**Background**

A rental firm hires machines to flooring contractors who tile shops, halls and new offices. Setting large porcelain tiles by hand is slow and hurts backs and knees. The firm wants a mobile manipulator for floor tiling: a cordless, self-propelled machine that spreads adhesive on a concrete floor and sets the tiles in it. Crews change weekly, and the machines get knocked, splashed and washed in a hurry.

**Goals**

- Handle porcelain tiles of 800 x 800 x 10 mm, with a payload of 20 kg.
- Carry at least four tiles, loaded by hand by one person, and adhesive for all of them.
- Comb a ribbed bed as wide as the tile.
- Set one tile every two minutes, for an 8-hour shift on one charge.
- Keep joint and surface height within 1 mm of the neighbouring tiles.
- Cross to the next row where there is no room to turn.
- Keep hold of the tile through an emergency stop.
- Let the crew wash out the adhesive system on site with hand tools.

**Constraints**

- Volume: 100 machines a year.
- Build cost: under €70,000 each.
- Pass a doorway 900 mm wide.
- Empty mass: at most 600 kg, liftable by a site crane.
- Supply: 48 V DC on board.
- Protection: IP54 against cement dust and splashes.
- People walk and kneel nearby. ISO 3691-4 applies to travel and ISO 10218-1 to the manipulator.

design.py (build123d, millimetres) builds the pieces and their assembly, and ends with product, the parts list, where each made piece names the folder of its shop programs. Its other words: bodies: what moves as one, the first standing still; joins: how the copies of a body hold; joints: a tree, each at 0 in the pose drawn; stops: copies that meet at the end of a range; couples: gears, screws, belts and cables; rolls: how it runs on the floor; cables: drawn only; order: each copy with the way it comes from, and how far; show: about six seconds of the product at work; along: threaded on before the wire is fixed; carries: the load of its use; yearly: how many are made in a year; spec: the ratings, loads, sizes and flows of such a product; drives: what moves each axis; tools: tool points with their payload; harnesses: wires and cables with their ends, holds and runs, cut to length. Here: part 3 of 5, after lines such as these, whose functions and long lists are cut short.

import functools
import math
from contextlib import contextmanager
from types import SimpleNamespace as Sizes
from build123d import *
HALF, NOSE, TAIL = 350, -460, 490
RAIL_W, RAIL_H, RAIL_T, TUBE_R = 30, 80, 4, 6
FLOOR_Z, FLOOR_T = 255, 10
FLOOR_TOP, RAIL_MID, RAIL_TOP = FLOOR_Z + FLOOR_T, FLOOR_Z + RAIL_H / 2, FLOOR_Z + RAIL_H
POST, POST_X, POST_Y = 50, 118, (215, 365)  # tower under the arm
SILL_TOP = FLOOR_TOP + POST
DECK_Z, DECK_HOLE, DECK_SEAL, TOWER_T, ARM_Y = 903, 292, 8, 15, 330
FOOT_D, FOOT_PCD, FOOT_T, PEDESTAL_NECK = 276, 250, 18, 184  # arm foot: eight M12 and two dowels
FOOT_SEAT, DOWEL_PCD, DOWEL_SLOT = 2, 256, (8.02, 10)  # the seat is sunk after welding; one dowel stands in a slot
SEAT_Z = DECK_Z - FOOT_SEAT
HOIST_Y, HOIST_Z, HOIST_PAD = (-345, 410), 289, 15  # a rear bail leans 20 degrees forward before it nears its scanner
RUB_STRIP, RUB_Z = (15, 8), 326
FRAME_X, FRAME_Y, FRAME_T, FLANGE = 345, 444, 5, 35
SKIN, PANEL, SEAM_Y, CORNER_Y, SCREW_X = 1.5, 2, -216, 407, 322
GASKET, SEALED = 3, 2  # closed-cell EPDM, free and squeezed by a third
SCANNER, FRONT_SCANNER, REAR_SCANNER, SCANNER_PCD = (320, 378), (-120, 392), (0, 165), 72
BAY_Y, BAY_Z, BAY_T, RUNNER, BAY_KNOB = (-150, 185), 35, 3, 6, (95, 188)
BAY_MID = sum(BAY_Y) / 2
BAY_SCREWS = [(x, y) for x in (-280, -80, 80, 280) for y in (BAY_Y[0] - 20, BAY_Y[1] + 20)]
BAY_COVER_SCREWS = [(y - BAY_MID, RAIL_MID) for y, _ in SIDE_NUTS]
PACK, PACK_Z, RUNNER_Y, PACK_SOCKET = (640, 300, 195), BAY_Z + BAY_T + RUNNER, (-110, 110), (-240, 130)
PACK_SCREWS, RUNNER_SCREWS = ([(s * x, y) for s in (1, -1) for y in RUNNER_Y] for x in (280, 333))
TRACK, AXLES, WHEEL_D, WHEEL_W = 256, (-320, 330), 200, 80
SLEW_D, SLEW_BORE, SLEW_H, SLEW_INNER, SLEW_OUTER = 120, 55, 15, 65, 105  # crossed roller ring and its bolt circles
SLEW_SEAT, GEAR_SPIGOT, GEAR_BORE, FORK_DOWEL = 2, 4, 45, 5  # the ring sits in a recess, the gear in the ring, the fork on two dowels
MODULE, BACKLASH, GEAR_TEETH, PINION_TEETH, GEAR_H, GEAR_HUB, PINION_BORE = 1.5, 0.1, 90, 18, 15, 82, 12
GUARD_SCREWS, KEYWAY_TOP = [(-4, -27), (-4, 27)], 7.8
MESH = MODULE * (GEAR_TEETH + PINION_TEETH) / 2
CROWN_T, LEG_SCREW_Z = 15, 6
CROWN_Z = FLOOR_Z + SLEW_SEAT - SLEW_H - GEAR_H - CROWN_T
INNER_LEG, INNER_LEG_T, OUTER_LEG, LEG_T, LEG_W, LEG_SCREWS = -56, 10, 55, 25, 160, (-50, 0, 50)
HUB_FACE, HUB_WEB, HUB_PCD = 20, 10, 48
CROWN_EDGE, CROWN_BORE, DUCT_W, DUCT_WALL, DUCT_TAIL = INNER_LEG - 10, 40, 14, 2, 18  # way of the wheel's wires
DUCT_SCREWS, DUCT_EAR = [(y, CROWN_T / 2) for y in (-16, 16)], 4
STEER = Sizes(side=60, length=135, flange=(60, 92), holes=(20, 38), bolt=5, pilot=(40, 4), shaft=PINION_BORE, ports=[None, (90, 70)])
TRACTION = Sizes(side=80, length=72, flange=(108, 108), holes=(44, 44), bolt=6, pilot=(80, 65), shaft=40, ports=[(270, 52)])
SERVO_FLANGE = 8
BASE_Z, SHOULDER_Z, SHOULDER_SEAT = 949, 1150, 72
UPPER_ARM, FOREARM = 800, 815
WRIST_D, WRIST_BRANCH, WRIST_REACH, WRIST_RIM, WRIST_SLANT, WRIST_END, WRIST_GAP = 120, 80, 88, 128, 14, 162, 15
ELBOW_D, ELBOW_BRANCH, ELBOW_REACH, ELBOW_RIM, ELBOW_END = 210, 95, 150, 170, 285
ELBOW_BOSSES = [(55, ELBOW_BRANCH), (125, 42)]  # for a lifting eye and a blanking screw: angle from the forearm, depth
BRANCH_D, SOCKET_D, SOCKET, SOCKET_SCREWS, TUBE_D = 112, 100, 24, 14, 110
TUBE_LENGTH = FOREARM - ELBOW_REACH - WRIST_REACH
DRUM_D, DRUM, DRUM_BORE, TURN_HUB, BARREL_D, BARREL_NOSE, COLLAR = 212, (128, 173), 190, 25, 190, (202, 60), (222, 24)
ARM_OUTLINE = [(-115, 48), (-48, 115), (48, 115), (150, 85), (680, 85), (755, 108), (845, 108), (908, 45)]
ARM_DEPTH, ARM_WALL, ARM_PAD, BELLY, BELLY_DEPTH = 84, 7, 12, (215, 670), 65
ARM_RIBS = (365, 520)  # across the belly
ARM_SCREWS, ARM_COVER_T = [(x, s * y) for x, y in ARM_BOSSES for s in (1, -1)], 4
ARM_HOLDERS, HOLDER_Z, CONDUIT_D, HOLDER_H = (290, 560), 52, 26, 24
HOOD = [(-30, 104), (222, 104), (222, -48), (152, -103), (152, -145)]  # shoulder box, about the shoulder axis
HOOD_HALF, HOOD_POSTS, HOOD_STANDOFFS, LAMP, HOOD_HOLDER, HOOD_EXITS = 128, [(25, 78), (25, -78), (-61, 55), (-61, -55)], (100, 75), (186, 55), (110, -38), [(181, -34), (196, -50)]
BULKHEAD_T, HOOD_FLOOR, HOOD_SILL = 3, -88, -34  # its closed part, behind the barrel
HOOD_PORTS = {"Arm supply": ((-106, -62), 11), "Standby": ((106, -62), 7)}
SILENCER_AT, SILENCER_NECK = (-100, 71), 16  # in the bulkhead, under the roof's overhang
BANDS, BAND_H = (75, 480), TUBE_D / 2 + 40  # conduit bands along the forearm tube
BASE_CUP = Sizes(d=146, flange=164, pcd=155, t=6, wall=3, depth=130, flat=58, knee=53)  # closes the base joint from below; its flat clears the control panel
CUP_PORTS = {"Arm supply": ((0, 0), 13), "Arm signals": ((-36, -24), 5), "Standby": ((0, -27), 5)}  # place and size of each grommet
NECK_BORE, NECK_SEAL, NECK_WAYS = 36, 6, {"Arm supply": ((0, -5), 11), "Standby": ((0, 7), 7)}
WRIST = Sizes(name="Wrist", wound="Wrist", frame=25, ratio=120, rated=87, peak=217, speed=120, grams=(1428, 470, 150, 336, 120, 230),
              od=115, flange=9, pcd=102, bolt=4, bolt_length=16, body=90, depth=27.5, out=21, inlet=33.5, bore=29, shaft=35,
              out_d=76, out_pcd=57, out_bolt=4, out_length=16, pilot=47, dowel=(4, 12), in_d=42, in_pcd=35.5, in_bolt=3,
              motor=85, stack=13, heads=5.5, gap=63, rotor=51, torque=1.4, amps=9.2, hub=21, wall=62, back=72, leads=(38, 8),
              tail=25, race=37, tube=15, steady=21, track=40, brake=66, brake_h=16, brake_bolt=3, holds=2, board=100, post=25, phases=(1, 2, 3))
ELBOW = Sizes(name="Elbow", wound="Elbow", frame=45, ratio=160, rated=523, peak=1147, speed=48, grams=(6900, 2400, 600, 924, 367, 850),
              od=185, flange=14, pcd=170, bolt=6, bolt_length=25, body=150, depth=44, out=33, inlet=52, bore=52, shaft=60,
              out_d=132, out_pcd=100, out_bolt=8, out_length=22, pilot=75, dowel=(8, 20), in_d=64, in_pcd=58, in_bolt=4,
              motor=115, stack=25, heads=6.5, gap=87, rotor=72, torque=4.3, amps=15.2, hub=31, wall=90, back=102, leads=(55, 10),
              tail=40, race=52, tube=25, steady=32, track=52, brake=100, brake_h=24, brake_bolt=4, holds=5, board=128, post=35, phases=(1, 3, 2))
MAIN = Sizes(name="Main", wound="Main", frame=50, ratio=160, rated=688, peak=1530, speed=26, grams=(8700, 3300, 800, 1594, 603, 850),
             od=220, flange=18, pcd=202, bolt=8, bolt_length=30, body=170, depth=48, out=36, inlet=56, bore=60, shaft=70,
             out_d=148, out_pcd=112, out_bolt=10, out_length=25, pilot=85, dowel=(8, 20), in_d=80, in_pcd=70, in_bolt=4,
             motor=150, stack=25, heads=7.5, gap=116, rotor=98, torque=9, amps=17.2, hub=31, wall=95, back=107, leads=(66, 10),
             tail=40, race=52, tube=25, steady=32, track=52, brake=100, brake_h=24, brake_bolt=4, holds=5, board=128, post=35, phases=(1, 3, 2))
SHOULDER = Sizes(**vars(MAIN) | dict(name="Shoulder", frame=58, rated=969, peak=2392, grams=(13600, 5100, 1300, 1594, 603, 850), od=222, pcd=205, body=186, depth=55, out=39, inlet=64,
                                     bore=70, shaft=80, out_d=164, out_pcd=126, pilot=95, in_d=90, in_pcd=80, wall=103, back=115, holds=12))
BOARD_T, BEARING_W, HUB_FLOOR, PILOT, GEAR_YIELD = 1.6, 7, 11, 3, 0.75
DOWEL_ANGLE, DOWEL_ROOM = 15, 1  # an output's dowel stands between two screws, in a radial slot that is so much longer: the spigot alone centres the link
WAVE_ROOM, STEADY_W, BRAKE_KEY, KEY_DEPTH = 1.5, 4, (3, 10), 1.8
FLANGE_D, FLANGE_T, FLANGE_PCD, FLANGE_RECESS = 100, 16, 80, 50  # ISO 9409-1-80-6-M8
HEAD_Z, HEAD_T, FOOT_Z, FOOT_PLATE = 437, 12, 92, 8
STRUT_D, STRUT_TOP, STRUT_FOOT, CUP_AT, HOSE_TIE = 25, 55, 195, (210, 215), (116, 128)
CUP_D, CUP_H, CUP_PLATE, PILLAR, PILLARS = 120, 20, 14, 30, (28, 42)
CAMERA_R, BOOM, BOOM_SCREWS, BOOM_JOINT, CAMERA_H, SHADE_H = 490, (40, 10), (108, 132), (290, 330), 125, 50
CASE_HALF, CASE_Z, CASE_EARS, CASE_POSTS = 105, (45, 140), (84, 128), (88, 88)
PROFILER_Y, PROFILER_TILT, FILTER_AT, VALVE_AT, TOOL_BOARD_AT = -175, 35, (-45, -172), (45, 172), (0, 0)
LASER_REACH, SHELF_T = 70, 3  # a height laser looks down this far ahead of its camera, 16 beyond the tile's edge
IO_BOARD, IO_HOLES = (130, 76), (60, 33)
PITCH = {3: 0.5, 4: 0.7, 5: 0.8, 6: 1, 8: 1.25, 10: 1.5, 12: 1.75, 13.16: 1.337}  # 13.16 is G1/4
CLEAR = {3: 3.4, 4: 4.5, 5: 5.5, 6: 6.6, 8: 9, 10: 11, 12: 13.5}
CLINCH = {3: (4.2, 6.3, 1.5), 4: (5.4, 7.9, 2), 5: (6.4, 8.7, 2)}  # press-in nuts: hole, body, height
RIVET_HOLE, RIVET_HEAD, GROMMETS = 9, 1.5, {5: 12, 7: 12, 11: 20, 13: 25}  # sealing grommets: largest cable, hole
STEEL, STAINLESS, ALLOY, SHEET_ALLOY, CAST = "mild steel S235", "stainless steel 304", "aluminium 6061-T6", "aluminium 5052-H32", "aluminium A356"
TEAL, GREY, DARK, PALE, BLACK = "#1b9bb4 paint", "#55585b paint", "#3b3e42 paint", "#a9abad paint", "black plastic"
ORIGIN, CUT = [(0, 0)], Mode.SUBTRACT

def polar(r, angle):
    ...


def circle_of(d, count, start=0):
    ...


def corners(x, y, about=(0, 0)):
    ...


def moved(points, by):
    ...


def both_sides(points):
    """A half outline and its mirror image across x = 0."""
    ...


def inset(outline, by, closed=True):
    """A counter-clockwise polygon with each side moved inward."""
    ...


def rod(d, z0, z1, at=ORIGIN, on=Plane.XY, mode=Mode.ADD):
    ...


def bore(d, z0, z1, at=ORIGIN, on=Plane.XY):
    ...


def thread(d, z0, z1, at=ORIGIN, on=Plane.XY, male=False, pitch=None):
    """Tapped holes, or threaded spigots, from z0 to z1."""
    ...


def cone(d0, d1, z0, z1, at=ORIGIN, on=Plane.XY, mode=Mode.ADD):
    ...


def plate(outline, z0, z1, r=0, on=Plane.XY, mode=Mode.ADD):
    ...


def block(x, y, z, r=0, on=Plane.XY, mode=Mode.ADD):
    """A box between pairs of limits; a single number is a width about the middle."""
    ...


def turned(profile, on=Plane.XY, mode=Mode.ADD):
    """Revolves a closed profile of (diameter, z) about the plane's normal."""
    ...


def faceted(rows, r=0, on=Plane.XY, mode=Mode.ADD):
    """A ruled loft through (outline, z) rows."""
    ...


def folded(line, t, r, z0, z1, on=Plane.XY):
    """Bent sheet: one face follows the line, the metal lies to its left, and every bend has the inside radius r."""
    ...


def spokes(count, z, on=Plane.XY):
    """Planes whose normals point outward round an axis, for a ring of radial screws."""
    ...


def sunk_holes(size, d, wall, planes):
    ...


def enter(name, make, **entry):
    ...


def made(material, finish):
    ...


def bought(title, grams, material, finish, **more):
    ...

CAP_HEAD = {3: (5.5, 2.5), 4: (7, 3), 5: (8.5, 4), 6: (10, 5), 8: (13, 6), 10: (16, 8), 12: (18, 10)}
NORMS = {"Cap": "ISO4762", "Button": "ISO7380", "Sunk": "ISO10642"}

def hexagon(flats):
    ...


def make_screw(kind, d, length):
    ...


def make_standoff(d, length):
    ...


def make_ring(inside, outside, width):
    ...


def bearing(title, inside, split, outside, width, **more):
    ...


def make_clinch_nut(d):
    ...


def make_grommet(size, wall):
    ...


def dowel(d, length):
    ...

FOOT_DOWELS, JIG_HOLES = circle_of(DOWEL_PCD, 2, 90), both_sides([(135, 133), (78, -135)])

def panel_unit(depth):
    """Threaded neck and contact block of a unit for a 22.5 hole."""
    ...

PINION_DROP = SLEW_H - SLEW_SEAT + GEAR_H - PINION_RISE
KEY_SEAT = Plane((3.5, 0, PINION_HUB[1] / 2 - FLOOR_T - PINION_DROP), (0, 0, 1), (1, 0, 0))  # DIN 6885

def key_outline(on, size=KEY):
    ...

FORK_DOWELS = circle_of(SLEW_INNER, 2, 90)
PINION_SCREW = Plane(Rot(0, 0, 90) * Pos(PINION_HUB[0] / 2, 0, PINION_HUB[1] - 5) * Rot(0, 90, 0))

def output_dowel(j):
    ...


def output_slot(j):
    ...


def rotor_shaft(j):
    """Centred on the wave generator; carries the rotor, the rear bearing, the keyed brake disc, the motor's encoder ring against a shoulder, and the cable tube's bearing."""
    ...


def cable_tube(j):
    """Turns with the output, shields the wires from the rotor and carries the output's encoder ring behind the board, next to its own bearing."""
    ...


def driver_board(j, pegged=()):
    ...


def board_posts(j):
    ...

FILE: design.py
@made("alloy steel 42CrMo4", "steel")
def make_elbow_rotor_shaft():
    return rotor_shaft(ELBOW)


@made("alloy steel 42CrMo4", "steel")
def make_main_rotor_shaft():
    return rotor_shaft(MAIN)


@made("alloy steel 42CrMo4", "steel")
def make_shoulder_rotor_shaft():
    return rotor_shaft(SHOULDER)


@made(ALLOY, "aluminium")
def make_wrist_cable_tube():
    return cable_tube(WRIST)


@made(ALLOY, "aluminium")
def make_elbow_cable_tube():
    return cable_tube(ELBOW)


@made(ALLOY, "aluminium")
def make_main_cable_tube():
    return cable_tube(MAIN)


@made(ALLOY, "aluminium")
def make_shoulder_cable_tube():
    return cable_tube(SHOULDER)


@made("FR4", "green")
def make_small_driver():
    return driver_board(WRIST)


@made("FR4", "green")
def make_large_driver():
    return driver_board(MAIN, ("J1", "J4"))


def motor_steps(j):
    """Diameter and depth of a housing's bores: reducer, stator (bonded), windings, rear bearing (G7, floating on a wave spring), shaft."""
    return [(j.body + 0.04, j.depth + 0.5), (j.motor + 0.06, j.inlet + 4 + j.stack), (j.motor - 3, j.wall), (j.race + 0.02, j.wall + BEARING_W + WAVE_ROOM), (j.race - 4, j.back)]


def motor_seat(j):
    for d, depth in motor_steps(j):
        bore(d, 0, -depth)
    cone(j.body, j.body + 1, -0.5, 0, mode=CUT)
    bore(j.leads[1], -j.back, 4 - j.wall, [(j.leads[0], 0)])
    thread(j.bolt, 0, j.flange - j.bolt_length - 4 * PITCH[j.bolt], circle_of(j.pcd, 12, 15))
    thread(j.brake_bolt, -j.back, -j.wall, circle_of(j.brake - 10, 3, -30))
    thread(3, -j.back, 8 - j.back, board_posts(j))


def branch(depth):
    """Plane whose normal is a housing's branch, along +x."""
    return Plane((0, 0, -depth), (0, 0, 1), (1, 0, 0))


def branch_socket(depth, reach):
    bore(SOCKET_D, reach - SOCKET, reach, on=branch(depth))
    cone(SOCKET_D, SOCKET_D + 1, reach - 0.5, reach, on=branch(depth), mode=CUT)
    sunk_holes(5, BRANCH_D, (BRANCH_D - SOCKET_D) / 2, spokes(8, reach - SOCKET_SCREWS, branch(depth)))


def output_holes(j, floor, top, at=(0, 0)):
    """What a piece needs to sit on a reducer's output, on z = 0: room for the shaft's end, the cable tube's seat, the dowel's slot, twelve screws."""
    bore(j.shaft + 3, -PILOT, 2, [at])
    extrude(key_outline(Plane(Pos(*at) * Pos(*output_dowel(j)) * Rot(0, 0, DOWEL_ANGLE)), output_slot(j)), amount=top, mode=CUT)
    bore(j.tube + 0.1, 0, top, [at])
    bore(CLEAR[j.out_bolt], 0, floor, moved(circle_of(j.out_pcd, 12), at))
    if top > floor:
        bore(CAP_HEAD[j.out_bolt][0] + 1, floor, top, moved(circle_of(j.out_pcd, 12), at))


def hub_profile(d, height, j=None):
    """A disc; for a joint, with the spigot that centres it in the output's recess."""
    spigot = [(0, -PILOT), (j.pilot - 1, -PILOT), (j.pilot - 0.03, 0.5 - PILOT), (j.pilot - 0.03, 0)] if j else [(0, 0)]
    return [*spigot, (d - 1, 0), (d, 0.5), (d, height - 1), (d - 2, height), (0, height)]


# ---------------------------------------------------------------- arm
CUP_SCREWS = circle_of(BASE_CUP.pcd, 4, 45)


@made(ALLOY, GREY)
def make_pedestal():
    foot = SEAT_Z - BASE_Z
    with BuildPart() as pedestal:
        turned([(0, 0), (MAIN.od, 0), (MAIN.od, foot + FOOT_T), (FOOT_D - 4, foot + FOOT_T), (FOOT_D, foot + FOOT_T - 2), (FOOT_D, foot), (PEDESTAL_NECK, foot),
                (PEDESTAL_NECK, foot - 16), (168, foot - 24), (168, 2 - MAIN.back), (164, -MAIN.back), (0, -MAIN.back)])
        motor_seat(MAIN)
        bore(CLEAR[12], foot, foot + FOOT_T, circle_of(FOOT_PCD, 8, 22.5))
        bore(DOWEL_SLOT[0], foot, foot + FOOT_T, FOOT_DOWELS[:1])
        extrude(key_outline(Plane((*FOOT_DOWELS[1], foot), (0, 1, 0), (0, 0, 1)), DOWEL_SLOT), amount=FOOT_T, mode=CUT)
        thread(4, -MAIN.back, 12 - MAIN.back, CUP_SCREWS)
    return pedestal.part


def base_cup(wall):
    c, slant = BASE_CUP, wall * math.tan(math.radians(22.5))
    with BuildPart() as cup:
        rod(c.d - 2 * wall, 0, c.depth - wall)
        plate([(wall - c.flat, c.depth), (wall - c.flat, c.knee - slant), (wall - c.flat - 20, c.knee - slant - 20), (-c.d, c.depth)], -c.d, c.d, on=Plane.YZ, mode=CUT)
        fillet(cup.edges().group_by(Axis.Z)[-1], 6 - wall)
    return cup.part


@made("resin", BLACK)
def make_base_cover():
    """Houses the base joint's brake, encoders and driver. Its rim stops on the pedestal, which sets the squeeze of the gasket round it.."""
    c, outside, room = BASE_CUP, base_cup(0), base_cup(BASE_CUP.wall)
    with BuildPart() as cover:
        add(outside)
        rod(c.flange, SEALED, SEALED + c.t)
        add(room, mode=CUT)
        bore(CLEAR[4], SEALED, SEALED + c.t, CUP_SCREWS)
        for at, size in CUP_PORTS.values():
            bore(GROMMETS[size], c.depth - c.wall, c.depth, [at])
    return cover.part


@made("foam", "black rubber")
def make_base_gasket():
    with BuildPart() as gasket:
        rod(BASE_CUP.flange, 0, GASKET)
        bore(BASE_CUP.d, 0, GASKET)
        bore(CLEAR[4], 0, GASKET, CUP_SCREWS)
    return gasket.part


@made("foam", "black rubber")
def make_neck_seal():
    """Closed-cell EPDM plug, set in sealant over the base's cable tube, with which it turns."""
    with BuildPart() as seal:
        rod(NECK_BORE, 0, NECK_SEAL)
        for at, d in NECK_WAYS.values():
            bore(d, 0, NECK_SEAL, [at])
    return seal.part


@made(ALLOY, "aluminium")
def make_turn_hub():
    with BuildPart() as hub:
        turned(hub_profile(DRUM_BORE - 0.06, TURN_HUB, MAIN))
        output_holes(MAIN, ARM_PAD, TURN_HUB)
        bore(70, ARM_PAD, TURN_HUB)
        for side in spokes(12, TURN_HUB / 2):
            thread(8, DRUM_BORE / 2, DRUM_BORE / 2 - 20, on=side)
    return hub.part


def shoulder_body(stock=0):
    """Drum over the base axis, an oval neck with a window for the cable, and the barrel of the shoulder joint."""
    down = branch(SHOULDER_SEAT)
    with BuildPart() as body:
        for drop, shift, along, across in ((45, 6, 36, 76), (DRUM[0] + 5, -4, 66, 82)):
            with BuildSketch(down.offset(drop)):
                with Locations((shift, 0)):
                    Ellipse(along, across)
        loft()
        for s in (1, -1):
            window = lambda grow: corners(19 + grow, 24 + grow, (109, -SHOULDER_SEAT))
            faceted([(window(0), 0), (window(3), s * 90)], 8, Plane.XZ, CUT)
        turned([(0, stock), (COLLAR[0], stock), (COLLAR[0], -COLLAR[1]), (BARREL_NOSE[0], -COLLAR[1] - 8), (BARREL_NOSE[0], -BARREL_NOSE[1]), (BARREL_D, -BARREL_NOSE[1] - 8),
                (BARREL_D - 8, -SHOULDER.back - stock), (0, -SHOULDER.back - stock)])
        turned([(0, DRUM[0] - 10), (DRUM_D - 12, DRUM[0] + 3), (DRUM_D, DRUM[0] + 9), (DRUM_D, DRUM[1] + stock), (0, DRUM[1] + stock)], down)
    return body.part


DRUM_FLOOR = SHOULDER_Z - BASE_Z - MAIN.out - TURN_HUB


@made(CAST, DARK)
def make_shoulder_housing():
    body, down = shoulder_body(), branch(SHOULDER_SEAT)
    with BuildPart() as housing:
        add(body)
        bore(BARREL_D - 6, -SHOULDER.back, -2 * SHOULDER.back)
        motor_seat(SHOULDER)
        bore(DRUM_BORE, DRUM_FLOOR, DRUM[1], on=down)
        cone(DRUM_BORE, DRUM_BORE + 1, DRUM[1] - 0.5, DRUM[1], on=down, mode=CUT)
        bore(NECK_BORE, DRUM[0] - 12, DRUM_FLOOR, on=down)
        sunk_holes(8, DRUM_D, (DRUM_D - DRUM_BORE) / 2, spokes(12, DRUM_FLOOR + TURN_HUB / 2, down))
        thread(5, -SHOULDER.back, 14 - SHOULDER.back, HOOD_POSTS)
    return housing.part


HOOD_END, HOOD_TOP, BULKHEAD_X = *HOOD[1], SHOULDER.back - SHOULDER_SEAT
HOOD_LID = (2 * HOOD_HALF + 6, (HOOD[2][1], HOOD_TOP + 3))


@made(SHEET_ALLOY, GREY)
def make_shoulder_box():
    """The sill under the lid, the slant and the skirt."""
    with BuildPart() as hood:
        folded([*HOOD[:1:-1], (HOOD_END, HOOD_SILL)], PANEL, 2.5, PANEL - HOOD_HALF, HOOD_HALF - PANEL, Plane.XZ)
    return hood.part


@made(SHEET_ALLOY, GREY)
def make_shoulder_box_top():
    with BuildPart() as top:
        block((HOOD[0][0], HOOD_END), 2 * (HOOD_HALF - PANEL), (-PANEL, 0))
        bore(22.5, -PANEL, 0, [LAMP])
        bore(GROMMETS[7], -PANEL, 0, HOOD_EXITS)
        bore(CLINCH[5][0], -PANEL, 0, [HOOD_HOLDER])
    return top.part

@made(SHEET_ALLOY, GREY)
def make_shoulder_bulkhead():
    """Inner wall and floor of the box, bedded in flange sealant on the barrel's machined end.."""
    (x1, z1), (x0, z0) = inset([*HOOD[:1:-1], (HOOD_END, HOOD_SILL)], PANEL, closed=False)[::-1]
    reach = x0 + (x1 - x0) * (HOOD_FLOOR - z0) / (z1 - z0)
    with BuildPart() as wall:
        folded([(BULKHEAD_X, HOOD_TOP - PANEL), (BULKHEAD_X, HOOD_FLOOR), (reach, HOOD_FLOOR)], BULKHEAD_T, 3.5, PANEL - HOOD_HALF, HOOD_HALF - PANEL, Plane.XZ)
        for at, d in [((0, 0), SHOULDER.board + 20), (SILENCER_AT, 22.5), *((at, GROMMETS[size]) for at, size in HOOD_PORTS.values()), *(((y, -down), CLEAR[5]) for down, y in HOOD_POSTS)]:
            bore(d, BULKHEAD_X, BULKHEAD_X + BULKHEAD_T, [at], Plane.YZ)
    return wall.part


@made(SHEET_ALLOY, GREY)
def make_shoulder_box_lid():
    with BuildPart() as lid:
        block(*HOOD_LID, (0, PANEL), 3)
        bore(CLEAR[5], 0, PANEL, [(y, -down) for down, y in HOOD_POSTS])
    return lid.part


@made("foam", "black rubber")
def make_shoulder_box_gasket():
    with BuildPart() as gasket:
        block(*HOOD_LID, (0, GASKET), 3)
        block(2 * HOOD_HALF - 14, (HOOD_SILL, HOOD_TOP - 7), (0, GASKET), 3, mode=CUT)
    return gasket.part


@made(SHEET_ALLOY, DARK)
def make_shoulder_box_cheek():
    with BuildPart() as cheek:
        plate([*HOOD, (HOOD[0][0], HOOD[-1][1])], 0, PANEL)
    return cheek.part


PUMP_AT, SHOULDER_BOARD_AT, INTAKE_Z, EXHAUST_Z = (-71, 0), (-10, 0), 32, 16
TRAY_NUTS = {3: corners(*IO_HOLES[::-1], SHOULDER_BOARD_AT), 4: moved(circle_of(76, 2, 90), PUMP_AT)}


@made(SHEET_ALLOY, "aluminium")
def make_shoulder_tray():
    with BuildPart() as tray:
        block((-90, 33), 176, (0, 3), 8)
        bore(CLEAR[5], 0, 3, HOOD_POSTS)
        for d, at in TRAY_NUTS.items():
            bore(CLINCH[d][0], 0, 3, at)
    return tray.part


@made("FR4", "green")
def make_io_board():
    with BuildPart() as board:
        block(*IO_BOARD, (0, BOARD_T))
        bore(3.2, 0, BOARD_T, corners(*IO_HOLES))
    return board.part


@bought("diaphragm vacuum pump 24 V 18 W, 12 l/min, -75 kPa", 420, "aluminium", "black paint")
def make_vacuum_pump():
    with BuildPart() as pump:
        block(30, 88, (0, 3), 4)
        block(36, (2, 32), (3, 42), 5)
        rod(30, 3, 72, [(0, 17.5)])
        rod(10, -2, 0, [(0, INTAKE_Z), (0, EXHAUST_Z)], Plane.XZ)
        bore(CLEAR[4], 0, 3, circle_of(76, 2, 90))
    return pump.part


@bought("porous exhaust silencer on a sealed bulkhead union for hose 6, 22 mm mount", 18, "PA6", BLACK)
def make_silencer():
    """Lets the pump's damp air out of the sealed shoulder box, and no dust in."""
    with BuildPart() as silencer:
        plate(hexagon(27), 0, 5)
        rod(18, 5, 25)
        panel_unit(SILENCER_NECK)
    return silencer.part


@bought("LED dome signal lamp 24 V 2 W, green, 22 mm mount", 60, "PC", "#58c89a plastic")
def make_signal_lamp():
    with BuildPart() as lamp:
        rod(50, 0, 36)
        fillet(lamp.edges().sort_by(Axis.Z)[-1], 22)
        panel_unit(16)
    return lamp.part


ARM_PLAN = [*((x, -y) for x, y in ARM_OUTLINE), *ARM_OUTLINE[::-1]]
ARM_SIDE = Plane(Pos(0, ARM_OUTLINE[3][1], ARM_DEPTH) * Rot(-90 - math.degrees(math.atan(2 / (ARM_DEPTH - 26))), 0, 0))  # the drafted top wall
BELLY_PLAN = corners((BELLY[1] - BELLY[0]) / 2, 82, (sum(BELLY) / 2, 0))
ARM_PADS = [(SHOULDER, (0, 0)), (ELBOW, (UPPER_ARM, 0))]


def upper_arm_skin(stock=0):
    """Faceted, with a deep belly between the joints and a skirt over the elbow's reducer."""
    with BuildPart() as skin:
        faceted([(inset(ARM_PLAN, 25), 3), (inset(ARM_PLAN, 2), 26), (inset(ARM_PLAN, -2 * stock / (ARM_DEPTH - 26)), ARM_DEPTH + stock)])
        faceted([(inset(BELLY_PLAN, 23), -BELLY_DEPTH), (inset(BELLY_PLAN, 3), 20 - BELLY_DEPTH), (BELLY_PLAN, 28)])
        cone(ELBOW_D - 3, ELBOW_D, 2 - ELBOW.out, 28, [(UPPER_ARM, 0)])
        cone(ELBOW.od + 9, ELBOW.od + 5, 2 - ELBOW.out, 3, [(UPPER_ARM, 0)], mode=CUT)
        for j, at in ARM_PADS:
            cone(j.out_d - 2 * stock, j.out_d + 8, -stock, 4, [at])
            if stock:
                cone(j.pilot + 2 * stock, j.pilot + 2 * stock + 1, -PILOT - stock, 0, [at])
            else:
                turned([*hub_profile(j.out_d, ARM_PAD, j)[:4], (0, 0)], Plane((*at, 0)))
    return skin.part


def upper_arm_body(stock=0):
    skin, belly = upper_arm_skin(stock), BELLY_PLAN
    with BuildPart() as room:
        faceted([(inset(ARM_PLAN, 30), 10), (inset(ARM_PLAN, ARM_WALL + 2), 30), (inset(ARM_PLAN, ARM_WALL), ARM_DEPTH + 4)])
        faceted([(inset(belly, 26), ARM_WALL - BELLY_DEPTH), (inset(belly, ARM_WALL + 3), 24 - BELLY_DEPTH), (inset(belly, ARM_WALL), 32)])
        deep = [p for p in ARM_SCREWS if BELLY[0] < p[0] < BELLY[1]]
        cone(23, 19, 0, ARM_DEPTH + 5, [p for p in ARM_SCREWS if p not in deep], mode=CUT)
        cone(25, 19, -BELLY_DEPTH, ARM_DEPTH + 5, deep, mode=CUT)
        for x in ARM_RIBS:
            plate([(x - 5, -BELLY_DEPTH), (x + 5, -BELLY_DEPTH), (x + 2.5, 20), (x - 2.5, 20)], -100, 100, on=Plane.XZ, mode=CUT)
    with BuildPart() as body:
        add(skin)
        add(room.part, mode=CUT)
        for j, at in ARM_PADS:
            cone(j.out_d, j.out_d - 6 - 2 * stock, ARM_PAD - 3, ARM_PAD + stock, [at])
    return body.part


@made(CAST, DARK)
def make_upper_arm():
    body = upper_arm_body()
    with BuildPart() as arm:
        add(body)
        for j, at in ARM_PADS:
            output_holes(j, ARM_PAD, ARM_PAD, at)
        thread(6, ARM_DEPTH, ARM_DEPTH - 16, ARM_SCREWS)
        thread(5, 0, -ARM_WALL - 4, [(x, ARM_DEPTH - HOLDER_Z) for x in ARM_HOLDERS], ARM_SIDE)
    return arm.part


@made(SHEET_ALLOY, DARK)
def make_upper_arm_cover():
    """A stressed skin that closes the arm to a box: clamped metal to metal on the faced rim, and bonded and sealed there by anaerobic flange adhesive."""
    with BuildPart() as cover:
        plate(ARM_PLAN, 0, ARM_COVER_T, 3)
        bore(CLEAR[6], 0, ARM_COVER_T, ARM_SCREWS)
    return cover.part


ELBOW_SCREWS = circle_of(ELBOW_D - 11, 4, 45)
ELBOW_ROOM = [(134, -ELBOW.back), (136, -64), (164, -52), (166, -26), (174, -22), (180, -22), (188, -26), (188, -ELBOW_RIM)]
BOSS_FACES = [Plane((0, 0, -depth), (0, 0, 1), (*polar(1, angle), 0)).offset(ELBOW_D / 2 + 4) for angle, depth in ELBOW_BOSSES]


def elbow_body(stock=0):
    with BuildPart() as body:
        turned([(0, stock), (ELBOW_D + 10, stock), (ELBOW_D + 10, -10), (ELBOW_D, -14), (ELBOW_D, -ELBOW_RIM - stock), (0, -ELBOW_RIM - stock)])
        turned([(0, 0), (126, 0), (126, 105), (BRANCH_D, 126), (BRANCH_D, ELBOW_REACH + stock), (0, ELBOW_REACH + stock)], branch(ELBOW_BRANCH))
        for boss in BOSS_FACES:
            cone(46, 26, -10, 0, on=boss)
    return body.part


@made(CAST, DARK)
def make_elbow_housing():
    body = elbow_body()
    with BuildPart() as housing:
        add(body)
        turned([(0, -ELBOW.back), *ELBOW_ROOM, (0, -ELBOW_RIM)], mode=CUT)
        bore(84, 80, ELBOW_REACH, on=branch(ELBOW_BRANCH))
        motor_seat(ELBOW)
        branch_socket(ELBOW_BRANCH, ELBOW_REACH)
        thread(4, -ELBOW_RIM, 12 - ELBOW_RIM, ELBOW_SCREWS)
        for boss in BOSS_FACES:
            thread(8, 0, -17, on=boss)
    return housing.part


@bought("lifting eye bolt DIN 580 M8", 60, "steel", "zinc steel")
def make_lifting_eye():
    with BuildPart() as eye:
        cone(20, 16, 0, 6)
        with Locations(Pos(0, 0, 18.5) * Rot(90, 0, 0)):
            Torus(14, 4)
        thread(8, 0, -13, male=True)
    return eye.part


@made("foam", "black rubber")
def make_elbow_gasket():
    with BuildPart() as gasket:
        rod(ELBOW_D, 0, GASKET / 2)
        bore(ELBOW_ROOM[-1][0], 0, GASKET / 2)
        bore(CLEAR[4], 0, GASKET / 2, ELBOW_SCREWS)
    return gasket.part


@made("resin", DARK)
def make_elbow_cover():
    """A deep cup that swells to a lobe on one side, with a scallop down to each screw."""
    height, wall = ELBOW_END - ELBOW_RIM, 3
    lobe = lambda reach, half, nose: [(20, -half), (reach, -nose), (reach, nose), (20, half)]
    rows = [(lobe(92, 92, 30), 8), (lobe(132, 122, 30), height)]
    with BuildPart() as room:
        rod(ELBOW_D - 2 * wall, 0, height - wall)
        faceted([(inset(rows[0][0], wall), 8), (inset(rows[1][0], wall + 1), height - wall)], 9)
        bore(20, 0, height, ELBOW_SCREWS)
    with BuildPart() as cover:
        rod(ELBOW_D, 0, height)
        chamfer(cover.edges().sort_by(Axis.Z)[-1], 2)
        faceted(rows, 12)
        add(room.part, mode=CUT)
        bore(14, 10, height, ELBOW_SCREWS)
        cone(4, 14, 5, 10, ELBOW_SCREWS, mode=CUT)
        bore(CLEAR[4], 0, 8, ELBOW_SCREWS)
    return cover.part


@made(ALLOY, DARK)
def make_forearm_tube():
    with BuildPart() as tube:
        rod(TUBE_D, 0, TUBE_LENGTH)
        bore(SOCKET_D, 0, TUBE_LENGTH)
        for z in (SOCKET_SCREWS, TUBE_LENGTH - SOCKET_SCREWS):
            sunk_holes(5, TUBE_D, (TUBE_D - SOCKET_D) / 2, spokes(8, z))
    return tube.part


@made(ALLOY, "aluminium")
def make_forearm_spigot():
    """Below z = 0 it fits a housing's bored socket, above it the drawn tube, in which it is set with gap-filling epoxy, lined up in a jig."""
    with BuildPart() as spigot:
        turned([(80, -SOCKET), (SOCKET_D - 2, -SOCKET), (SOCKET_D - 0.05, 1 - SOCKET), (SOCKET_D - 0.05, -1), (SOCKET_D - 0.4, 0), (SOCKET_D - 0.4, 69), (SOCKET_D - 2, 70), (92, 70), (92, 30), (80, 24)])
        for side in spokes(8, -SOCKET_SCREWS) + spokes(8, SOCKET_SCREWS):
            thread(5, SOCKET_D / 2, 38, on=side)
    return spigot.part


WRIST_MOUTH = Plane(Pos(0, 0, -WRIST_RIM) * Rot(0, WRIST_SLANT, 0) * Rot(180, 0, 0))  # slanted seam under the blue cap
WRIST_ROOM, WRIST_PASSAGE, CAP_POST = WRIST_D - 10, (46, -18), 50
CAP_SEAT = -WRIST.back - WRIST.post - BOARD_T - CAP_POST


def wrist_body(stock=0):
    with BuildPart() as body:
        rod(WRIST_D, -WRIST_END, stock)
        split(bisect_by=WRIST_MOUTH.offset(stock), keep=Keep.BOTTOM)
        rod(BRANCH_D, 20, WRIST_REACH + stock, on=branch(WRIST_BRANCH))
        split(bisect_by=WRIST_MOUTH.offset(stock), keep=Keep.BOTTOM)
    return body.part


@made(CAST, DARK)
def make_wrist_housing():
    body = wrist_body()
    with BuildPart() as housing:
        add(body)
        bore(WRIST_ROOM, -WRIST.back - 2, -WRIST_END)
        bore(WRIST_ROOM - 6, -WRIST.back, -WRIST_END)
        bore(WRIST_PASSAGE[0], 45, WRIST_REACH, [(WRIST_PASSAGE[1], 0)], branch(WRIST_BRANCH))
        motor_seat(WRIST)
        branch_socket(WRIST_BRANCH, WRIST_REACH)
    return housing.part


@made("ASA", "#2f86b4 plastic")
def make_wrist_cap():
    wall, crown, rim = 3, WRIST_D - 2, WRIST_D + 0.6
    with BuildPart() as room:
        cone(crown - 2 * wall, rim - 2 * wall, wall - WRIST_END, -100)
        fillet(room.edges().sort_by(Axis.Z)[0], 7)
    with BuildPart() as cap:
        cone(crown, rim, -WRIST_END, -100)
        chamfer(cap.edges().sort_by(Axis.Z)[0], 6)
        fillet(cap.edges().filter_by(GeomType.CIRCLE).sort_by(Axis.Z)[1], 10)
        add(room.part, mode=CUT)
        split(bisect_by=WRIST_MOUTH.offset(SEALED), keep=Keep.TOP)
        cone(11.5, 10.8, 1 - WRIST_END, CAP_SEAT, board_posts(WRIST))
        bore(CLEAR[3], -WRIST_END, CAP_SEAT, board_posts(WRIST))
        cone(7, 6.5, -WRIST_END, CAP_SEAT - wall, board_posts(WRIST), mode=CUT)
    return cap.part


@made("foam", "black rubber")
def make_cap_gasket():
    stretch = 1 / math.cos(math.radians(WRIST_SLANT))
    with BuildPart() as gasket:
        with BuildSketch():
            Ellipse(stretch * WRIST_D / 2, WRIST_D / 2)
            Ellipse(stretch * WRIST_ROOM / 2, WRIST_ROOM / 2, mode=CUT)
        extrude(amount=GASKET)
    return gasket.part


WRIST_HUB = SOCKET + WRIST_GAP - WRIST.out


@made(ALLOY, "aluminium")
def make_wrist_hub():
    with BuildPart() as hub:
        turned(hub_profile(SOCKET_D - 0.05, WRIST_HUB, WRIST))
        output_holes(WRIST, HUB_FLOOR, WRIST_HUB)
        bore(40, HUB_FLOOR, WRIST_HUB)
        for side in spokes(8, WRIST_HUB - SOCKET + SOCKET_SCREWS):
            thread(5, SOCKET_D / 2, SOCKET_D / 2 - 14, on=side)
    return hub.part


@made(ALLOY, "aluminium")
def make_tool_flange():
    """ISO 9409-1-80-6-M8."""
    with BuildPart() as tool:
        turned(hub_profile(FLANGE_D, FLANGE_T, WRIST))
        output_holes(WRIST, HUB_FLOOR, FLANGE_T)
        bore(FLANGE_RECESS, 10, FLANGE_T)
        thread(8, FLANGE_T, 0, circle_of(FLANGE_PCD, 6, 30))
        bore(7.98, 0, FLANGE_T, [(FLANGE_PCD / 2, 0)])
    return tool.part


@made("ASA", "#2a2c2f plastic")
def make_joint_band():
    """Covers a wrist reducer's flange and its screws."""
    with BuildPart() as band:
        turned([(WRIST.od + 0.3, 0), (WRIST_D, 0), (WRIST_D, WRIST.flange), (WRIST.od + 1, WRIST_GAP - 0.8), (WRIST.od - 3, WRIST_GAP - 0.8), (WRIST.od - 3, WRIST_GAP - 2.2), (WRIST.od + 0.3, WRIST.flange + 0.5)])
    return band.part


def conduit_eye(height):
    rod(CONDUIT_D + 10, -10, 10, [(0, height)], Plane.YZ)
    bore(CONDUIT_D, -10, 10, [(0, height)], Plane.YZ)


@bought("holder clip for conduit 26, with M5 stud", 25, "PA6", BLACK)
def make_conduit_holder():
    with BuildPart() as holder:
        rod(16, 0, HOLDER_H - 14)
        conduit_eye(HOLDER_H)
        thread(5, 0, -7, male=True)
    return holder.part


@bought("band clip 110 with holder for conduit 26", 70, "stainless steel", "#77797b paint")
def make_conduit_band():
    with BuildPart() as band:
        block(12, 16, (0, TUBE_D / 2 + 26))
        rod(TUBE_D + 2, -6, 6, on=Plane.YZ)
        bore(TUBE_D, -6, 6, on=Plane.YZ)
        conduit_eye(BAND_H)
    return band.part


@bought("self-adhesive cable tie mount 20 x 20", 2, "PA6", "white plastic")
def make_tie_mount():
    with BuildPart() as mount:
        block(20, 20, (0, 1.5), 2)
        block(10, 8, (1.5, 5))
        block(5, 8, (1.5, 3.5), mode=CUT)
    return mount.part


# ---------------------------------------------------------------- gripper
BOOM_ANGLES, HEAD_HOLDERS = (-45, -135), (85, -85)
SCAR_HOLE = 6  # in the boom, over the scar of the hood's sprue
PROFILER_SCREWS, CAMERA_PORT = corners(20, 15), Plane((-25, 0, -105), (0, 1, 0), (-1, 0, 0))


@made(ALLOY, "aluminium")
def make_head_plate():
    """Closes the tool flange's recess, and with it the wrist's hollow shaft."""
    with BuildPart() as head:
        plate(both_sides([(30, -120), (30, -75), (48, -75), (90, -117), (117, -90), (75, -48), (75, 75), (30, 75), (20, 100)]), 0, HEAD_T, 6)
        bore(CLEAR[8], 0, HEAD_T, circle_of(FLANGE_PCD, 6, 30))
        bore(8.02, 0, HEAD_T, [(FLANGE_PCD / 2, 0)])
        bore(CLEAR[6], 0, HEAD_T, corners(STRUT_TOP, STRUT_TOP))
        thread(6, 0, HEAD_T, [polar(r, a) for r in BOOM_SCREWS for a in BOOM_ANGLES])
        thread(5, 0, HEAD_T, [(0, y) for y in HEAD_HOLDERS] + both_sides([(18, -110)]))
    return head.part


STRUT_RUN, STRUT_RISE = (STRUT_FOOT - STRUT_TOP) * math.sqrt(2), HEAD_Z - FOOT_Z - FOOT_PLATE
STRUT_LEAN, STRUT_LENGTH = math.degrees(math.atan2(STRUT_RUN, STRUT_RISE)), math.hypot(STRUT_RUN, STRUT_RISE)


@made(ALLOY, "aluminium")
def make_strut():
    with BuildPart() as strut:
        rod(STRUT_D, -STRUT_D, STRUT_LENGTH + STRUT_D)
        for z, way in ((0, 1), (STRUT_LENGTH, -1)):
            end = Plane(Pos(0, 0, z) * Rot(0, STRUT_LEAN, 0))
            split(bisect_by=end, keep=Keep.TOP if way > 0 else Keep.BOTTOM)
            thread(6, 0, way * 15, on=end)
    return strut.part


@made(ALLOY, "aluminium")
def make_foot_plate():
    """Ties two feet and their struts together."""
    x, y = CUP_AT
    with BuildPart() as foot:
        plate(both_sides([(x - 10, 114), (x + 45, y - 55), (x + 45, y + 62), (x - 45, y + 62), (x - 45, y - 40), (135, 142)]), -FOOT_PLATE / 2, FOOT_PLATE / 2, 8)
        bore(CLEAR[6], -FOOT_PLATE, FOOT_PLATE, both_sides([(STRUT_FOOT, STRUT_FOOT)]))
        bore(CLEAR[5], -FOOT_PLATE, FOOT_PLATE, both_sides(corners(*PILLARS, CUP_AT)))
        thread(5, -FOOT_PLATE, FOOT_PLATE, both_sides([CASE_EARS]))
    return foot.part


@bought("rubber sandwich vibration mount 120 x 84 x 28, plates tapped M5", 330, "aluminium", "#1c1c1d paint")
def make_vibration_mount():
    height = FOOT_Z - PILLAR - CUP_PLATE - CUP_H
    with BuildPart() as mount:
        block(84, 120, (0, height), 8)
        block(44, 54, (0, height), 8, mode=CUT)
        thread(5, 0, 12, corners(*PILLARS))
        thread(5, height, height - 12, corners(*PILLARS))
    return mount.part


@bought("aluminium spacer 10 x 5.3 x 30", 5, "aluminium", "aluminium")
def make_cup_pillar():
    return make_ring(5.3, 10, PILLAR)


@made(ALLOY, "aluminium")
def make_cup_plate():
    with BuildPart() as disc:
        turned(hub_profile(CUP_D + 4, CUP_PLATE))
        thread(13.16, 0, CUP_PLATE)  # G1/4: the cup from below, the hose elbow from above
        bore(CLEAR[5], 0, CUP_PLATE, corners(*PILLARS))
        bore(9.5, 0, 5.5, corners(*PILLARS))
        thread(4, 0, CUP_PLATE, moved(circle_of(56, 2, 90), (34, 0)))
    return disc.part


@bought("vacuum suction cup 120 mm, flat, nitrile, G1/4 male, 680 N", 130, "rubber NBR", "black rubber")
def make_suction_cup():
    with BuildPart() as cup:
        turned([(0, 0), (96, 0), (100, -8), (CUP_D, 2 - CUP_H), (CUP_D, -CUP_H), (104, -CUP_H), (84, -14), (0, -14)])
        thread(13.16, 0, 7, male=True)
        bore(6, -CUP_H, 7)
    return cup.part


@bought("push-in elbow G1/4 for 6 mm hose", 18, "brass", "nickel")
def make_hose_elbow():
    with BuildPart() as elbow:
        plate(hexagon(17), 0, 5)
        rod(13, 5, 21)
        rod(12, -22, 0, [(0, 14)], Plane.YZ)
        thread(13.16, 0, -6, male=True)
        bore(5, -6, 16)
        bore(4, -22, 0, [(0, 14)], Plane.YZ)
    return elbow.part


@bought("vibration motor 24 V 12 W, 6000 rpm, enclosed", 190, "aluminium", "#6c6e70 paint")
def make_vibrator():
    with BuildPart() as vibrator:
        block(24, 66, (0, 3), 4)
        block(28, 44, (3, 14))
        rod(28, -22, 22, [(0, 14.5)], Plane.XZ)
        bore(CLEAR[4], 0, 3, circle_of(56, 2, 90))
    return vibrator.part


@made(ALLOY, "aluminium")
def make_inner_boom():
    with BuildPart() as boom:
        block((BOOM_SCREWS[0] - 13, BOOM_JOINT[1] + 15), BOOM[0], (0, BOOM[1]))
        bore(CLEAR[6], 0, BOOM[1], [(r, 0) for r in BOOM_SCREWS + BOOM_JOINT])
    return boom.part


@made(ALLOY, "aluminium")
def make_outer_boom():
    with BuildPart() as boom:
        block((BOOM_JOINT[0] - 15, CAMERA_R + 28), BOOM[0], (0, BOOM[1]))
        thread(6, 0, BOOM[1], [(r + shift, 0) for r in BOOM_JOINT for shift in (0, 71)])  # the second pair is for tiles of 700
        bore(CLEAR[4], 0, BOOM[1], moved(circle_of(36, 2), (CAMERA_R, 0)))
        bore(SCAR_HOLE, 0, BOOM[1], [(CAMERA_R, 0)])
    return boom.part


def camera_shell():
    mouth = -CAMERA_H - SHADE_H
    with BuildPart() as hood:
        faceted([(corners(48, 48), mouth), (corners(31, 31), -CAMERA_H), (corners(28.5, 28.5), 0)], 4.5)
        faceted([(corners(45.5, 45.5), mouth), (corners(28.5, 28.5), -CAMERA_H), (corners(26, 26), -3)], 2, mode=CUT)
        bore(CLEAR[4], -3, 0, circle_of(36, 2, 45))
    return hood.part


@made("ASA", "#b4b6b8 plastic")
def make_camera_hood():
    shell = camera_shell()
    with BuildPart() as hood:
        add(shell)
        bore(18, 0, 8, on=CAMERA_PORT)
    return hood.part


@bought("smart camera 24 V 6 W with lens, red band-pass filter and red ring light, CAN", 380, "aluminium", "#e0124a paint")
def make_camera():
    with BuildPart() as camera:
        block(50, 50, (-115, 0), 4)
        rod(36, -162, -115)
        bore(8, -5, 0, on=Plane(Pos(0, 0, 3) * CAMERA_PORT.location))
        block(82, 82, (-176, -162), 6)
        bore(30, -176, -158)
        thread(4, 0, -8, circle_of(36, 2, 45))
    return camera.part


@made(SHEET_ALLOY, "black paint")
def make_profiler_bracket():
    with BuildPart() as bracket:
        plate(both_sides([(45, PROFILER_Y - 50), (45, -130), (28, -100)]), -4, 0, 5)
        bore(CLEAR[5], -4, 0, both_sides([(18, -110)]))
        bore(CLEAR[4], -4, 0, moved(PROFILER_SCREWS, (0, PROFILER_Y - 15)))
    return bracket.part


@bought("laser line profile sensor 24 V 5 W, 300 to 550 mm, slanted window, CAN with switchable terminator", 420, "aluminium", "#17181f paint")
def make_profiler():
    with BuildPart() as sensor:
        faceted([(corners(26, 22), -100), (corners(28, 24), -40), (corners(42, 30), -28), (corners(42, 30), 0)], 5)
        window = Plane(Pos(0, -12, -94) * Rot(180 - PROFILER_TILT, 0, 0))  # its line crosses the tile's front edge and the laid row
        block(70, 60, (0, 20), on=window, mode=CUT)
        block(30, 14, (-2, 0), 3, window, CUT)
        thread(4, 0, -9, PROFILER_SCREWS)
    return sensor.part


VIBRATOR_PORT, CAMERA_ENTRY, LASER_ENTRY, PROFILER_ENTRY, BUS_ENTRY, VALVE_ENTRY = (66, 72), (68, 120), (46, 120), (20, 120), (-8, 120), (0, 120)  # in the box's end walls
FRONT_PORTS = dict.fromkeys([*both_sides([VIBRATOR_PORT, CAMERA_ENTRY, LASER_ENTRY]), PROFILER_ENTRY], 5) | {BUS_ENTRY: 7}
REAR_PORTS = dict.fromkeys([*both_sides([VIBRATOR_PORT]), VALVE_ENTRY], 5)
CASE_NUTS, CASE_RIM = {3: corners(*IO_HOLES, TOOL_BOARD_AT), 4: corners(*CASE_POSTS)}, CASE_Z[1] - PANEL - SEALED


@made(SHEET_ALLOY, "#c9cacb paint")
def make_gripper_box():
    half, low = CASE_HALF, CASE_Z[0]
    with BuildPart() as case:
        folded([(-half, CASE_RIM), (-half, low), (half, low), (half, CASE_RIM)], PANEL, 2.5, PANEL - half, half - PANEL, Plane.XZ)
        for d, at in CASE_NUTS.items():
            bore(CLINCH[d][0], low, low + PANEL, at)
    return case.part


def case_end(ports):
    with BuildPart() as end:
        block(2 * CASE_HALF, (CASE_Z[0], CASE_RIM), (-PANEL, 0))
        fillet(end.edges().filter_by(Axis.Z).group_by(Axis.Y)[0], 2.5 + PANEL)
        for at, size in ports.items():
            bore(GROMMETS[size], -PANEL, 0, [at])
    return end.part


@made(SHEET_ALLOY, "#c9cacb paint")
def make_gripper_box_front():
    return case_end(FRONT_PORTS)


@made(SHEET_ALLOY, "#c9cacb paint")
def make_gripper_box_back():
    return case_end(REAR_PORTS)


@made(SHEET_ALLOY, "#c9cacb paint")
def make_gripper_shelf():
    """Hangs the box under a foot plate; the rear one carries the vent valve, the front one the filter."""
    with BuildPart() as shelf:
        plate([(-99, CASE_HALF), (99, CASE_HALF), (99, 142), (VALVE_AT[0] + 32, VALVE_AT[1] + 30), (VALVE_AT[0] - 32, VALVE_AT[1] + 30), (-10, 142), (-99, 142)], -SHELF_T, 0, 2)
        bore(CLEAR[5], -SHELF_T, 0, both_sides([CASE_EARS]))
        bore(CLEAR[4], -SHELF_T, 0, moved(circle_of(30, 2), VALVE_AT))
    return shelf.part


@made(SHEET_ALLOY, "#c9cacb paint")
def make_gripper_box_lid():
    with BuildPart() as lid:
        block(2 * CASE_HALF + 4, 2 * CASE_HALF + 4, (0, PANEL), 3)
        bore(CLEAR[4], 0, PANEL, corners(*CASE_POSTS))
    return lid.part


@made("foam", "black rubber")
def make_gripper_box_gasket():
    with BuildPart() as gasket:
        block(2 * CASE_HALF + 4, 2 * CASE_HALF + 4, (0, GASKET), 3)
        block(2 * CASE_HALF - 14, 2 * CASE_HALF - 14, (0, GASKET), 3, mode=CUT)
    return gasket.part


@bought("vacuum filter and reservoir 0.2 l with check valve", 190, "PC", "#221c20 plastic")
def make_vacuum_filter():
    with BuildPart() as vessel:
        turned([(0, 0), (54, 0), (54, 30), (48, 32), (48, 115), (40, 122), (0, 122)])
        thread(4, 0, 10, circle_of(30, 2))
    return vessel.part


@bought("vacuum manifold, four outlets, with normally closed vent valve 24 V 3 W and vacuum switch, IP65", 170, "aluminium", "aluminium")
def make_vent_valve():
    with BuildPart() as valve:
        block(56, 30, (0, 28), 2)
        block(24, 24, (28, 42), 3)
        thread(4, 0, 10, circle_of(30, 2))
    return valve.part


LASER_SEAT = Pos(*polar(LASER_REACH, -45)) * Rot(0, 0, 45)


@made(SHEET_ALLOY, "aluminium")
def make_laser_bracket():
    with BuildPart() as bracket:
        plate([(-28, 15), (35, 15), (80, -40), (40, -80), (-28, -15)], -SHELF_T / 2, SHELF_T / 2, 6)
        bore(CLEAR[4], -SHELF_T, SHELF_T, circle_of(36, 2))
        bore(CLEAR[4], -SHELF_T, SHELF_T, circle_of(30, 2), Plane(LASER_SEAT))
    return bracket.part


@bought("laser distance sensor 24 V 2 W, 200 to 600 mm, IP67, CAN", 90, "aluminium", "black paint")
def make_height_laser():
    with BuildPart() as laser:
        block(42, 22, (0, 38), 3)
        bore(12, 37, 38)
        thread(4, 0, 10, circle_of(30, 2))
    return laser.part


# ---------------------------------------------------------------- the build: each copy's place and body, the joins, and the order
PLACES, BODIES, JOINS, STEPS = {}, {"chassis": []}, [], [[]]
JOINTS, COUPLES, DRIVES, STOPS = [], [], [], []
FLIP, UP, DOWN, AHEAD, ASTERN = Rot(180, 0, 0), [0, 0, 1], [0, 0, -1], [0, -1, 0], [0, 1, 0]


def point(frame, x=0, y=0, z=0):
    return [round(v, 3) for v in (frame * Pos(x, y, z)).position]


def way(frame, x=0, y=0, z=1):
    return [round(v, 6) for v in ((frame * Pos(x, y, z)).position - frame.position).normalized()]


def copy(piece, place, body="chassis"):
    PLACES.setdefault(piece, []).append(place)
    BODIES.setdefault(body, []).append(f"{piece}-{len(PLACES[piece])}")
    return BODIES[body][-1]


def step(copies, come, travel=300):
    """come: the side that they come from, or a list of straight moves from their place outward."""
    way_in = {"path": come} if isinstance(come[0], list) else {"from": come, "travel": travel}
    STEPS[-1].append({"put": list(copies), **(way_in if STEPS[-1] else {})})
    return copies


def put(piece, place, body="chassis", come=None, travel=300, **joins):
    """One copy in a step of its own, by default down its own z; weld=[...], glue=[...] and so on name what it is joined to."""
    name = copy(piece, place, body)
    step([name], come or way(place), travel)
    JOINS.extend([name, other, how] for how, others in joins.items() for other in others)
    return name


@contextmanager
def aside(name, come, travel=400):
    STEPS.append([])
    yield
    steps = STEPS.pop()
    step(["@" + name], come, travel)
    STEPS[-1].insert(-1, {"group": name, "steps": steps})


def screw(kind, d, length):
    return enter(f"{kind} screw M{d}x{length}", functools.partial(make_screw, kind, d, length), bought=f"{NORMS[kind]} M{d}x{length}")


def screws(kind, d, length, frame, z, at=ORIGIN, body="chassis", travel=0, come=None):
    """Those that go into metal are set with medium thread locker."""
    return step([copy(screw(kind, d, length), frame * Pos(x, y, z), body) for x, y in at], come or way(frame), travel or length + 5)


def screws_under(kind, d, length, frame, z, at=ORIGIN, body="chassis"):
    return screws(kind, d, length, frame * FLIP, -z, [(x, -y) for x, y in at], body)


def radial_screws(d, length, across, planes, frame, body):
    for side in planes:
        screws("Sunk", d, length, frame * side.location, across / 2 - 0.4, body=body)


def standoffs(d, length, frame, z, at, body="chassis"):
    piece = enter(f"Standoff M{d}x{length}", functools.partial(make_standoff, d, length), bought=f"hexagon standoff M{d} x {length}, male and female",
                  material="steel", finish="zinc steel", grams=round(0.017 * d * d * length, 1))
    return step([copy(piece, frame * Pos(x, y, z), body) for x, y in at], way(frame), 20)


def nuts(piece, frame, z, at, host, how, body="chassis"):
    names = step([copy(piece, frame * Pos(x, y, z), body) for x, y in at], way(frame), 20)
    JOINS.extend([name, host, how] for name in names)


def clinch_nuts(d, frame, z, at, host, body="chassis"):
    """Pressed into the face of a sheet that looks down the frame's z."""
    piece = enter(f"Clinch nut M{d}", functools.partial(make_clinch_nut, d), bought=f"CLINCH M{d}")
    nuts(piece, frame * FLIP, -z, [(x, -y) for x, y in at], host, "press", body)


def grommet(size, frame, body, wall=PANEL):
    title = f"sealing grommet IP67, EPDM, for cable {size - 2} to {size}, hole {GROMMETS[size]}, {wall} mm panel"
    return put(enter(f"Grommet {size}x{wall}", functools.partial(make_grommet, size, wall), bought=title, material="rubber", finish="black rubber", flexible=True), frame, body, travel=10)


def gland(size, frame, body, wall):
    """A sealing grommet that grips its harness, whose wires are potted there in glue-lined shrink tube; gives that hold."""
    return {"by": grommet(size, frame, body, wall), "at": point(frame, z=-wall / 2), "along": way(frame)}


def sealed_lid(lid, gasket, frame, body="chassis", travel=300, foam=GASKET):
    """A flat lid with its gasket stuck on its underside."""
    with aside(lid.lower(), way(frame), travel):
        name = put(lid, frame, body)
        put(gasket, frame * Pos(0, 0, -foam), body, way(frame, z=-1), glue=[name])


def through_panel(piece, frame, body="chassis", travel=50, wall=PANEL):
    name = put(piece, frame, body, travel=50)
    put("Panel nut", frame * Pos(0, 0, -wall), body, way(frame, z=-1), travel)
    return name


def hinge(name, on, moves, frame, limits=None):
    JOINTS.append({"name": name, "type": "hinge", "on": on, "moves": moves, "at": point(frame), "axis": way(frame), **({"range": limits} if limits else {})})


def drive(joint, by, rated, peak, speed, brake=False):
    DRIVES.append({"joint": joint, "by": list(by), "rated": rated, "peak": peak, "speed": speed, "brake": brake})


def facing(direction, x=0, y=0, z=0):
    """A frame whose z looks that way, level, and whose y is up."""
    return Plane((x, y, z), Vector(UP).cross(Vector(direction)), direction).location


# Welded chassis
floor = put("Floor plate", Pos(0, 0, FLOOR_Z))
sills = [put("Tower sill", Pos(x, 0, FLOOR_TOP + POST / 2), weld=[floor]) for x in (POST_X, -POST_X)]
sides = [put("Side rail", Pos(s * (HALF - RAIL_W / 2), 0, RAIL_MID) * Rot(0, 90 - 90 * s, 0), come=[s, 0, 0], weld=[floor]) for s in (1, -1)]
front_rail = put("Front rail", Pos(0, NOSE + RAIL_W / 2, RAIL_MID) * Rot(0, 0, -90), come=AHEAD, weld=[floor, *sides, *sills])
put("Rear rail", Pos(0, TAIL - RAIL_W / 2, RAIL_MID) * Rot(0, 0, 90), come=ASTERN, weld=[floor, *sides, *sills])
posts = [put("Tower post", Pos(x, y, SILL_TOP), weld=[sill]) for x, sill in zip((POST_X, -POST_X), sills) for y in POST_Y]
tower = put("Tower plate", Pos(0, ARM_Y, DECK_Z - TOWER_T), weld=posts)
put("Right frame", facing([-1, 0, 0], FRAME_X), come=UP, weld=sides[:1])
put("Left frame", facing([1, 0, 0], -FRAME_X), come=UP, weld=sides[1:])
HOISTS = [(facing([s, 0, 0], s * HALF, y, HOIST_Z), rail) for s, rail in zip((1, -1), sides) for y in HOIST_Y]
for frame, rail in HOISTS:
    put("Hoist pad", frame, weld=[rail])
for s, rail in zip((1, -1), sides):
    strip = put("Rub strip", Pos(s * (HALF + RUB_STRIP[1] / 2), 0, RUB_Z), come=[s, 0, 0], weld=[rail])
    put("Scanner guard", Pos(s * (HALF + RUB_STRIP[1]), SCANNER[0], RUB_Z) * Rot(0, 90 - 90 * s, 0), come=[s, 0, 0], weld=[strip])

# Wheel modules
STATIONS = {f"{end} {hand}": Pos(s * TRACK, y, 0) * Rot(0, 0, 90 - 90 * s) for end, y in zip(("front", "rear"), AXLES) for hand, s in (("right", 1), ("left", -1))}
SERVO_TIES = {}

for station, frame in STATIONS.items():
    fork, wheel, pinion = (f"{station} {part}" for part in ("fork", "wheel", "pinion"))
    ring, axle = frame * Pos(0, 0, FLOOR_Z + SLEW_SEAT - SLEW_H), frame * facing([1, 0, 0], z=WHEEL_D / 2)
    step([copy("Slewing outer ring", ring), copy("Slewing inner ring", ring, fork)], DOWN)
    screws_under("Cap", 5, 16, ring, 5.4, circle_of(SLEW_OUTER, 8, 22.5))
    with aside(f"{station} gear", DOWN):
        gear = put("Steering gear", ring * Pos(0, 0, -GEAR_H), fork)
        nuts(dowel(FORK_DOWEL, 16), ring * FLIP, GEAR_H - 9, FORK_DOWELS, gear, "press", fork)
    guard = frame * Pos(-MESH, 0, FLOOR_Z) * FLIP
    put("Pinion guard", guard)
    screws("Cap", 4, 20, guard, 12, GUARD_SCREWS)
    with aside(fork, DOWN):
        crown = put("Fork crown", frame * Pos(0, 0, CROWN_Z), fork)
        put("Inner leg", axle * Pos(0, 0, INNER_LEG), fork, DOWN, weld=[crown])
        put("Cable duct", frame * Pos(0, 0, CROWN_Z + 0.3), fork)
        screws_under("Button", 4, 10, frame * facing([1, 0, 0], z=CROWN_Z), CROWN_EDGE - DUCT_EAR, DUCT_SCREWS, fork)
    screws_under("Cap", 5, 40, frame, CROWN_Z, circle_of(SLEW_INNER, 8, 22.5), fork)
    seat = axle * Pos(0, 0, INNER_LEG) * FLIP
    traction = step([copy("Wheel servo", seat, fork), copy("Wheel servo flange", seat, wheel)], way(seat), 100)
    screws("Cap", 6, 16, seat, SERVO_FLANGE, corners(*TRACTION.holes), fork, 90)
    put("Wheel", axle, wheel)
    stub = put("Stub axle", axle * Pos(0, 0, HUB_FACE + HUB_WEB), wheel)
    screws("Cap", 6, 25, axle, HUB_FACE + HUB_WEB + 8, circle_of(HUB_PCD, 6), wheel)
    inner, outer = step([copy(piece, axle * Pos(0, 0, OUTER_LEG + 1), body) for piece, body in zip(bearing("sealed ball bearing 6204-2RS, 20 x 47 x 14", 20, 28.6, 47, 14, material="bearing steel", finish="steel"), (wheel, fork))], way(axle))
    JOINS.append([inner, stub, "press"])
    put("Outer leg", axle * Pos(0, 0, OUTER_LEG), fork, glue=[outer])
    screws("Cap", 6, 30, axle, OUTER_LEG + LEG_T - 6, [(y, CROWN_Z + LEG_SCREW_Z - WHEEL_D / 2) for y in LEG_SCREWS], fork)
    seat = frame * Pos(-MESH, 0, FLOOR_TOP)
    with aside(f"{station} steering servo", [[0, 0, 60], point(Rot(frame.orientation), 30), [0, 0, 700]]):
        meshed = seat * Rot(0, 0, 180 / PINION_TEETH)
        steering = step([copy("Steering servo", seat), copy("Steering servo shaft", meshed, pinion)], UP)
        put("Pinion key", meshed * KEY_SEAT.location, pinion, travel=10)
        small = put("Steering pinion", meshed * Pos(0, 0, -FLOOR_T - PINION_DROP), pinion, DOWN)
        put("Set screw", PLACES["Steering pinion"][-1] * PINION_SCREW.location, pinion, travel=10)
    screws("Cap", 5, 16, seat, SERVO_FLANGE, corners(*STEER.holes), travel=300)
    mount = seat * facing([1, 0, 0], STEER.side / 2, 10, STEER.ports[1][1]) * Rot(0, 0, 90)
    SERVO_TIES[station] = put("Tie mount", mount, travel=20, glue=steering[:1]), mount
    hinge(f"{station} steering", "chassis", fork, ring, [-95, 95])
    hinge(pinion, "chassis", pinion, seat)
    JOINTS.append({"name": wheel, "type": "hinge", "on": fork, "moves": wheel, "at": point(axle), "axis": [1, 0, 0]})
    COUPLES.append({"follows": pinion, "drive": f"{station} steering", "ratio": -GEAR_TEETH / PINION_TEETH, "between": [small, gear]})
    drive(f"{station} steering", steering, 60, 100, 60)
    drive(wheel, traction, 55, 100, 290, True)
for frame, _ in HOISTS:
    put("Hoist ring", frame * Pos(0, 0, HOIST_PAD))

# Battery
with aside("battery tray", DOWN):
    put("Battery tray", Pos())
    for y in RUNNER_Y:
        put("Battery runner", Pos(0, BAY_MID + y, BAY_Z + BAY_T))
    screws_under("Button", 4, 8, Pos(0, BAY_MID), BAY_Z, RUNNER_SCREWS)
screws_under("Cap", 6, 12, Pos(), FLOOR_Z - BAY_T, BAY_SCREWS)
put("Battery", Pos(0, BAY_MID, PACK_Z), come=[-1, 0, 0], travel=750)
screws_under("Button", 8, 20, Pos(0, BAY_MID), BAY_Z, PACK_SCREWS)
for s, rail in zip((1, -1), sides):
    frame = facing([s, 0, 0], s * (HALF + RIVET_HEAD), BAY_MID)
    nuts("Rivet nut", frame, -RIVET_HEAD, BAY_COVER_SCREWS, rail, "crimp")
    with aside(f"battery cover {(3 - s) // 2}", way(frame)):
        put("Battery cover", frame)
        put("Cover knob", frame * Pos(*BAY_KNOB, BAY_T))
        screws_under("Button", 5, 10, frame, 0, [BAY_KNOB])
    screws("Button", 6, 25, frame, BAY_T, BAY_COVER_SCREWS)

POST_MOUNT = facing([-1, 0, 0], -POST_X - POST / 2, POST_Y[0], 560) * Rot(0, 0, 90)
POST_TIE = put("Tie mount", POST_MOUNT, travel=60, glue=[posts[2]])
SWITCH_MOUNT = facing([-1, 0, 0], -POST_X - POST / 2, POST_Y[1], 850)
SWITCH_TIE = put("Tie mount", SWITCH_MOUNT, travel=60, glue=[posts[3]])
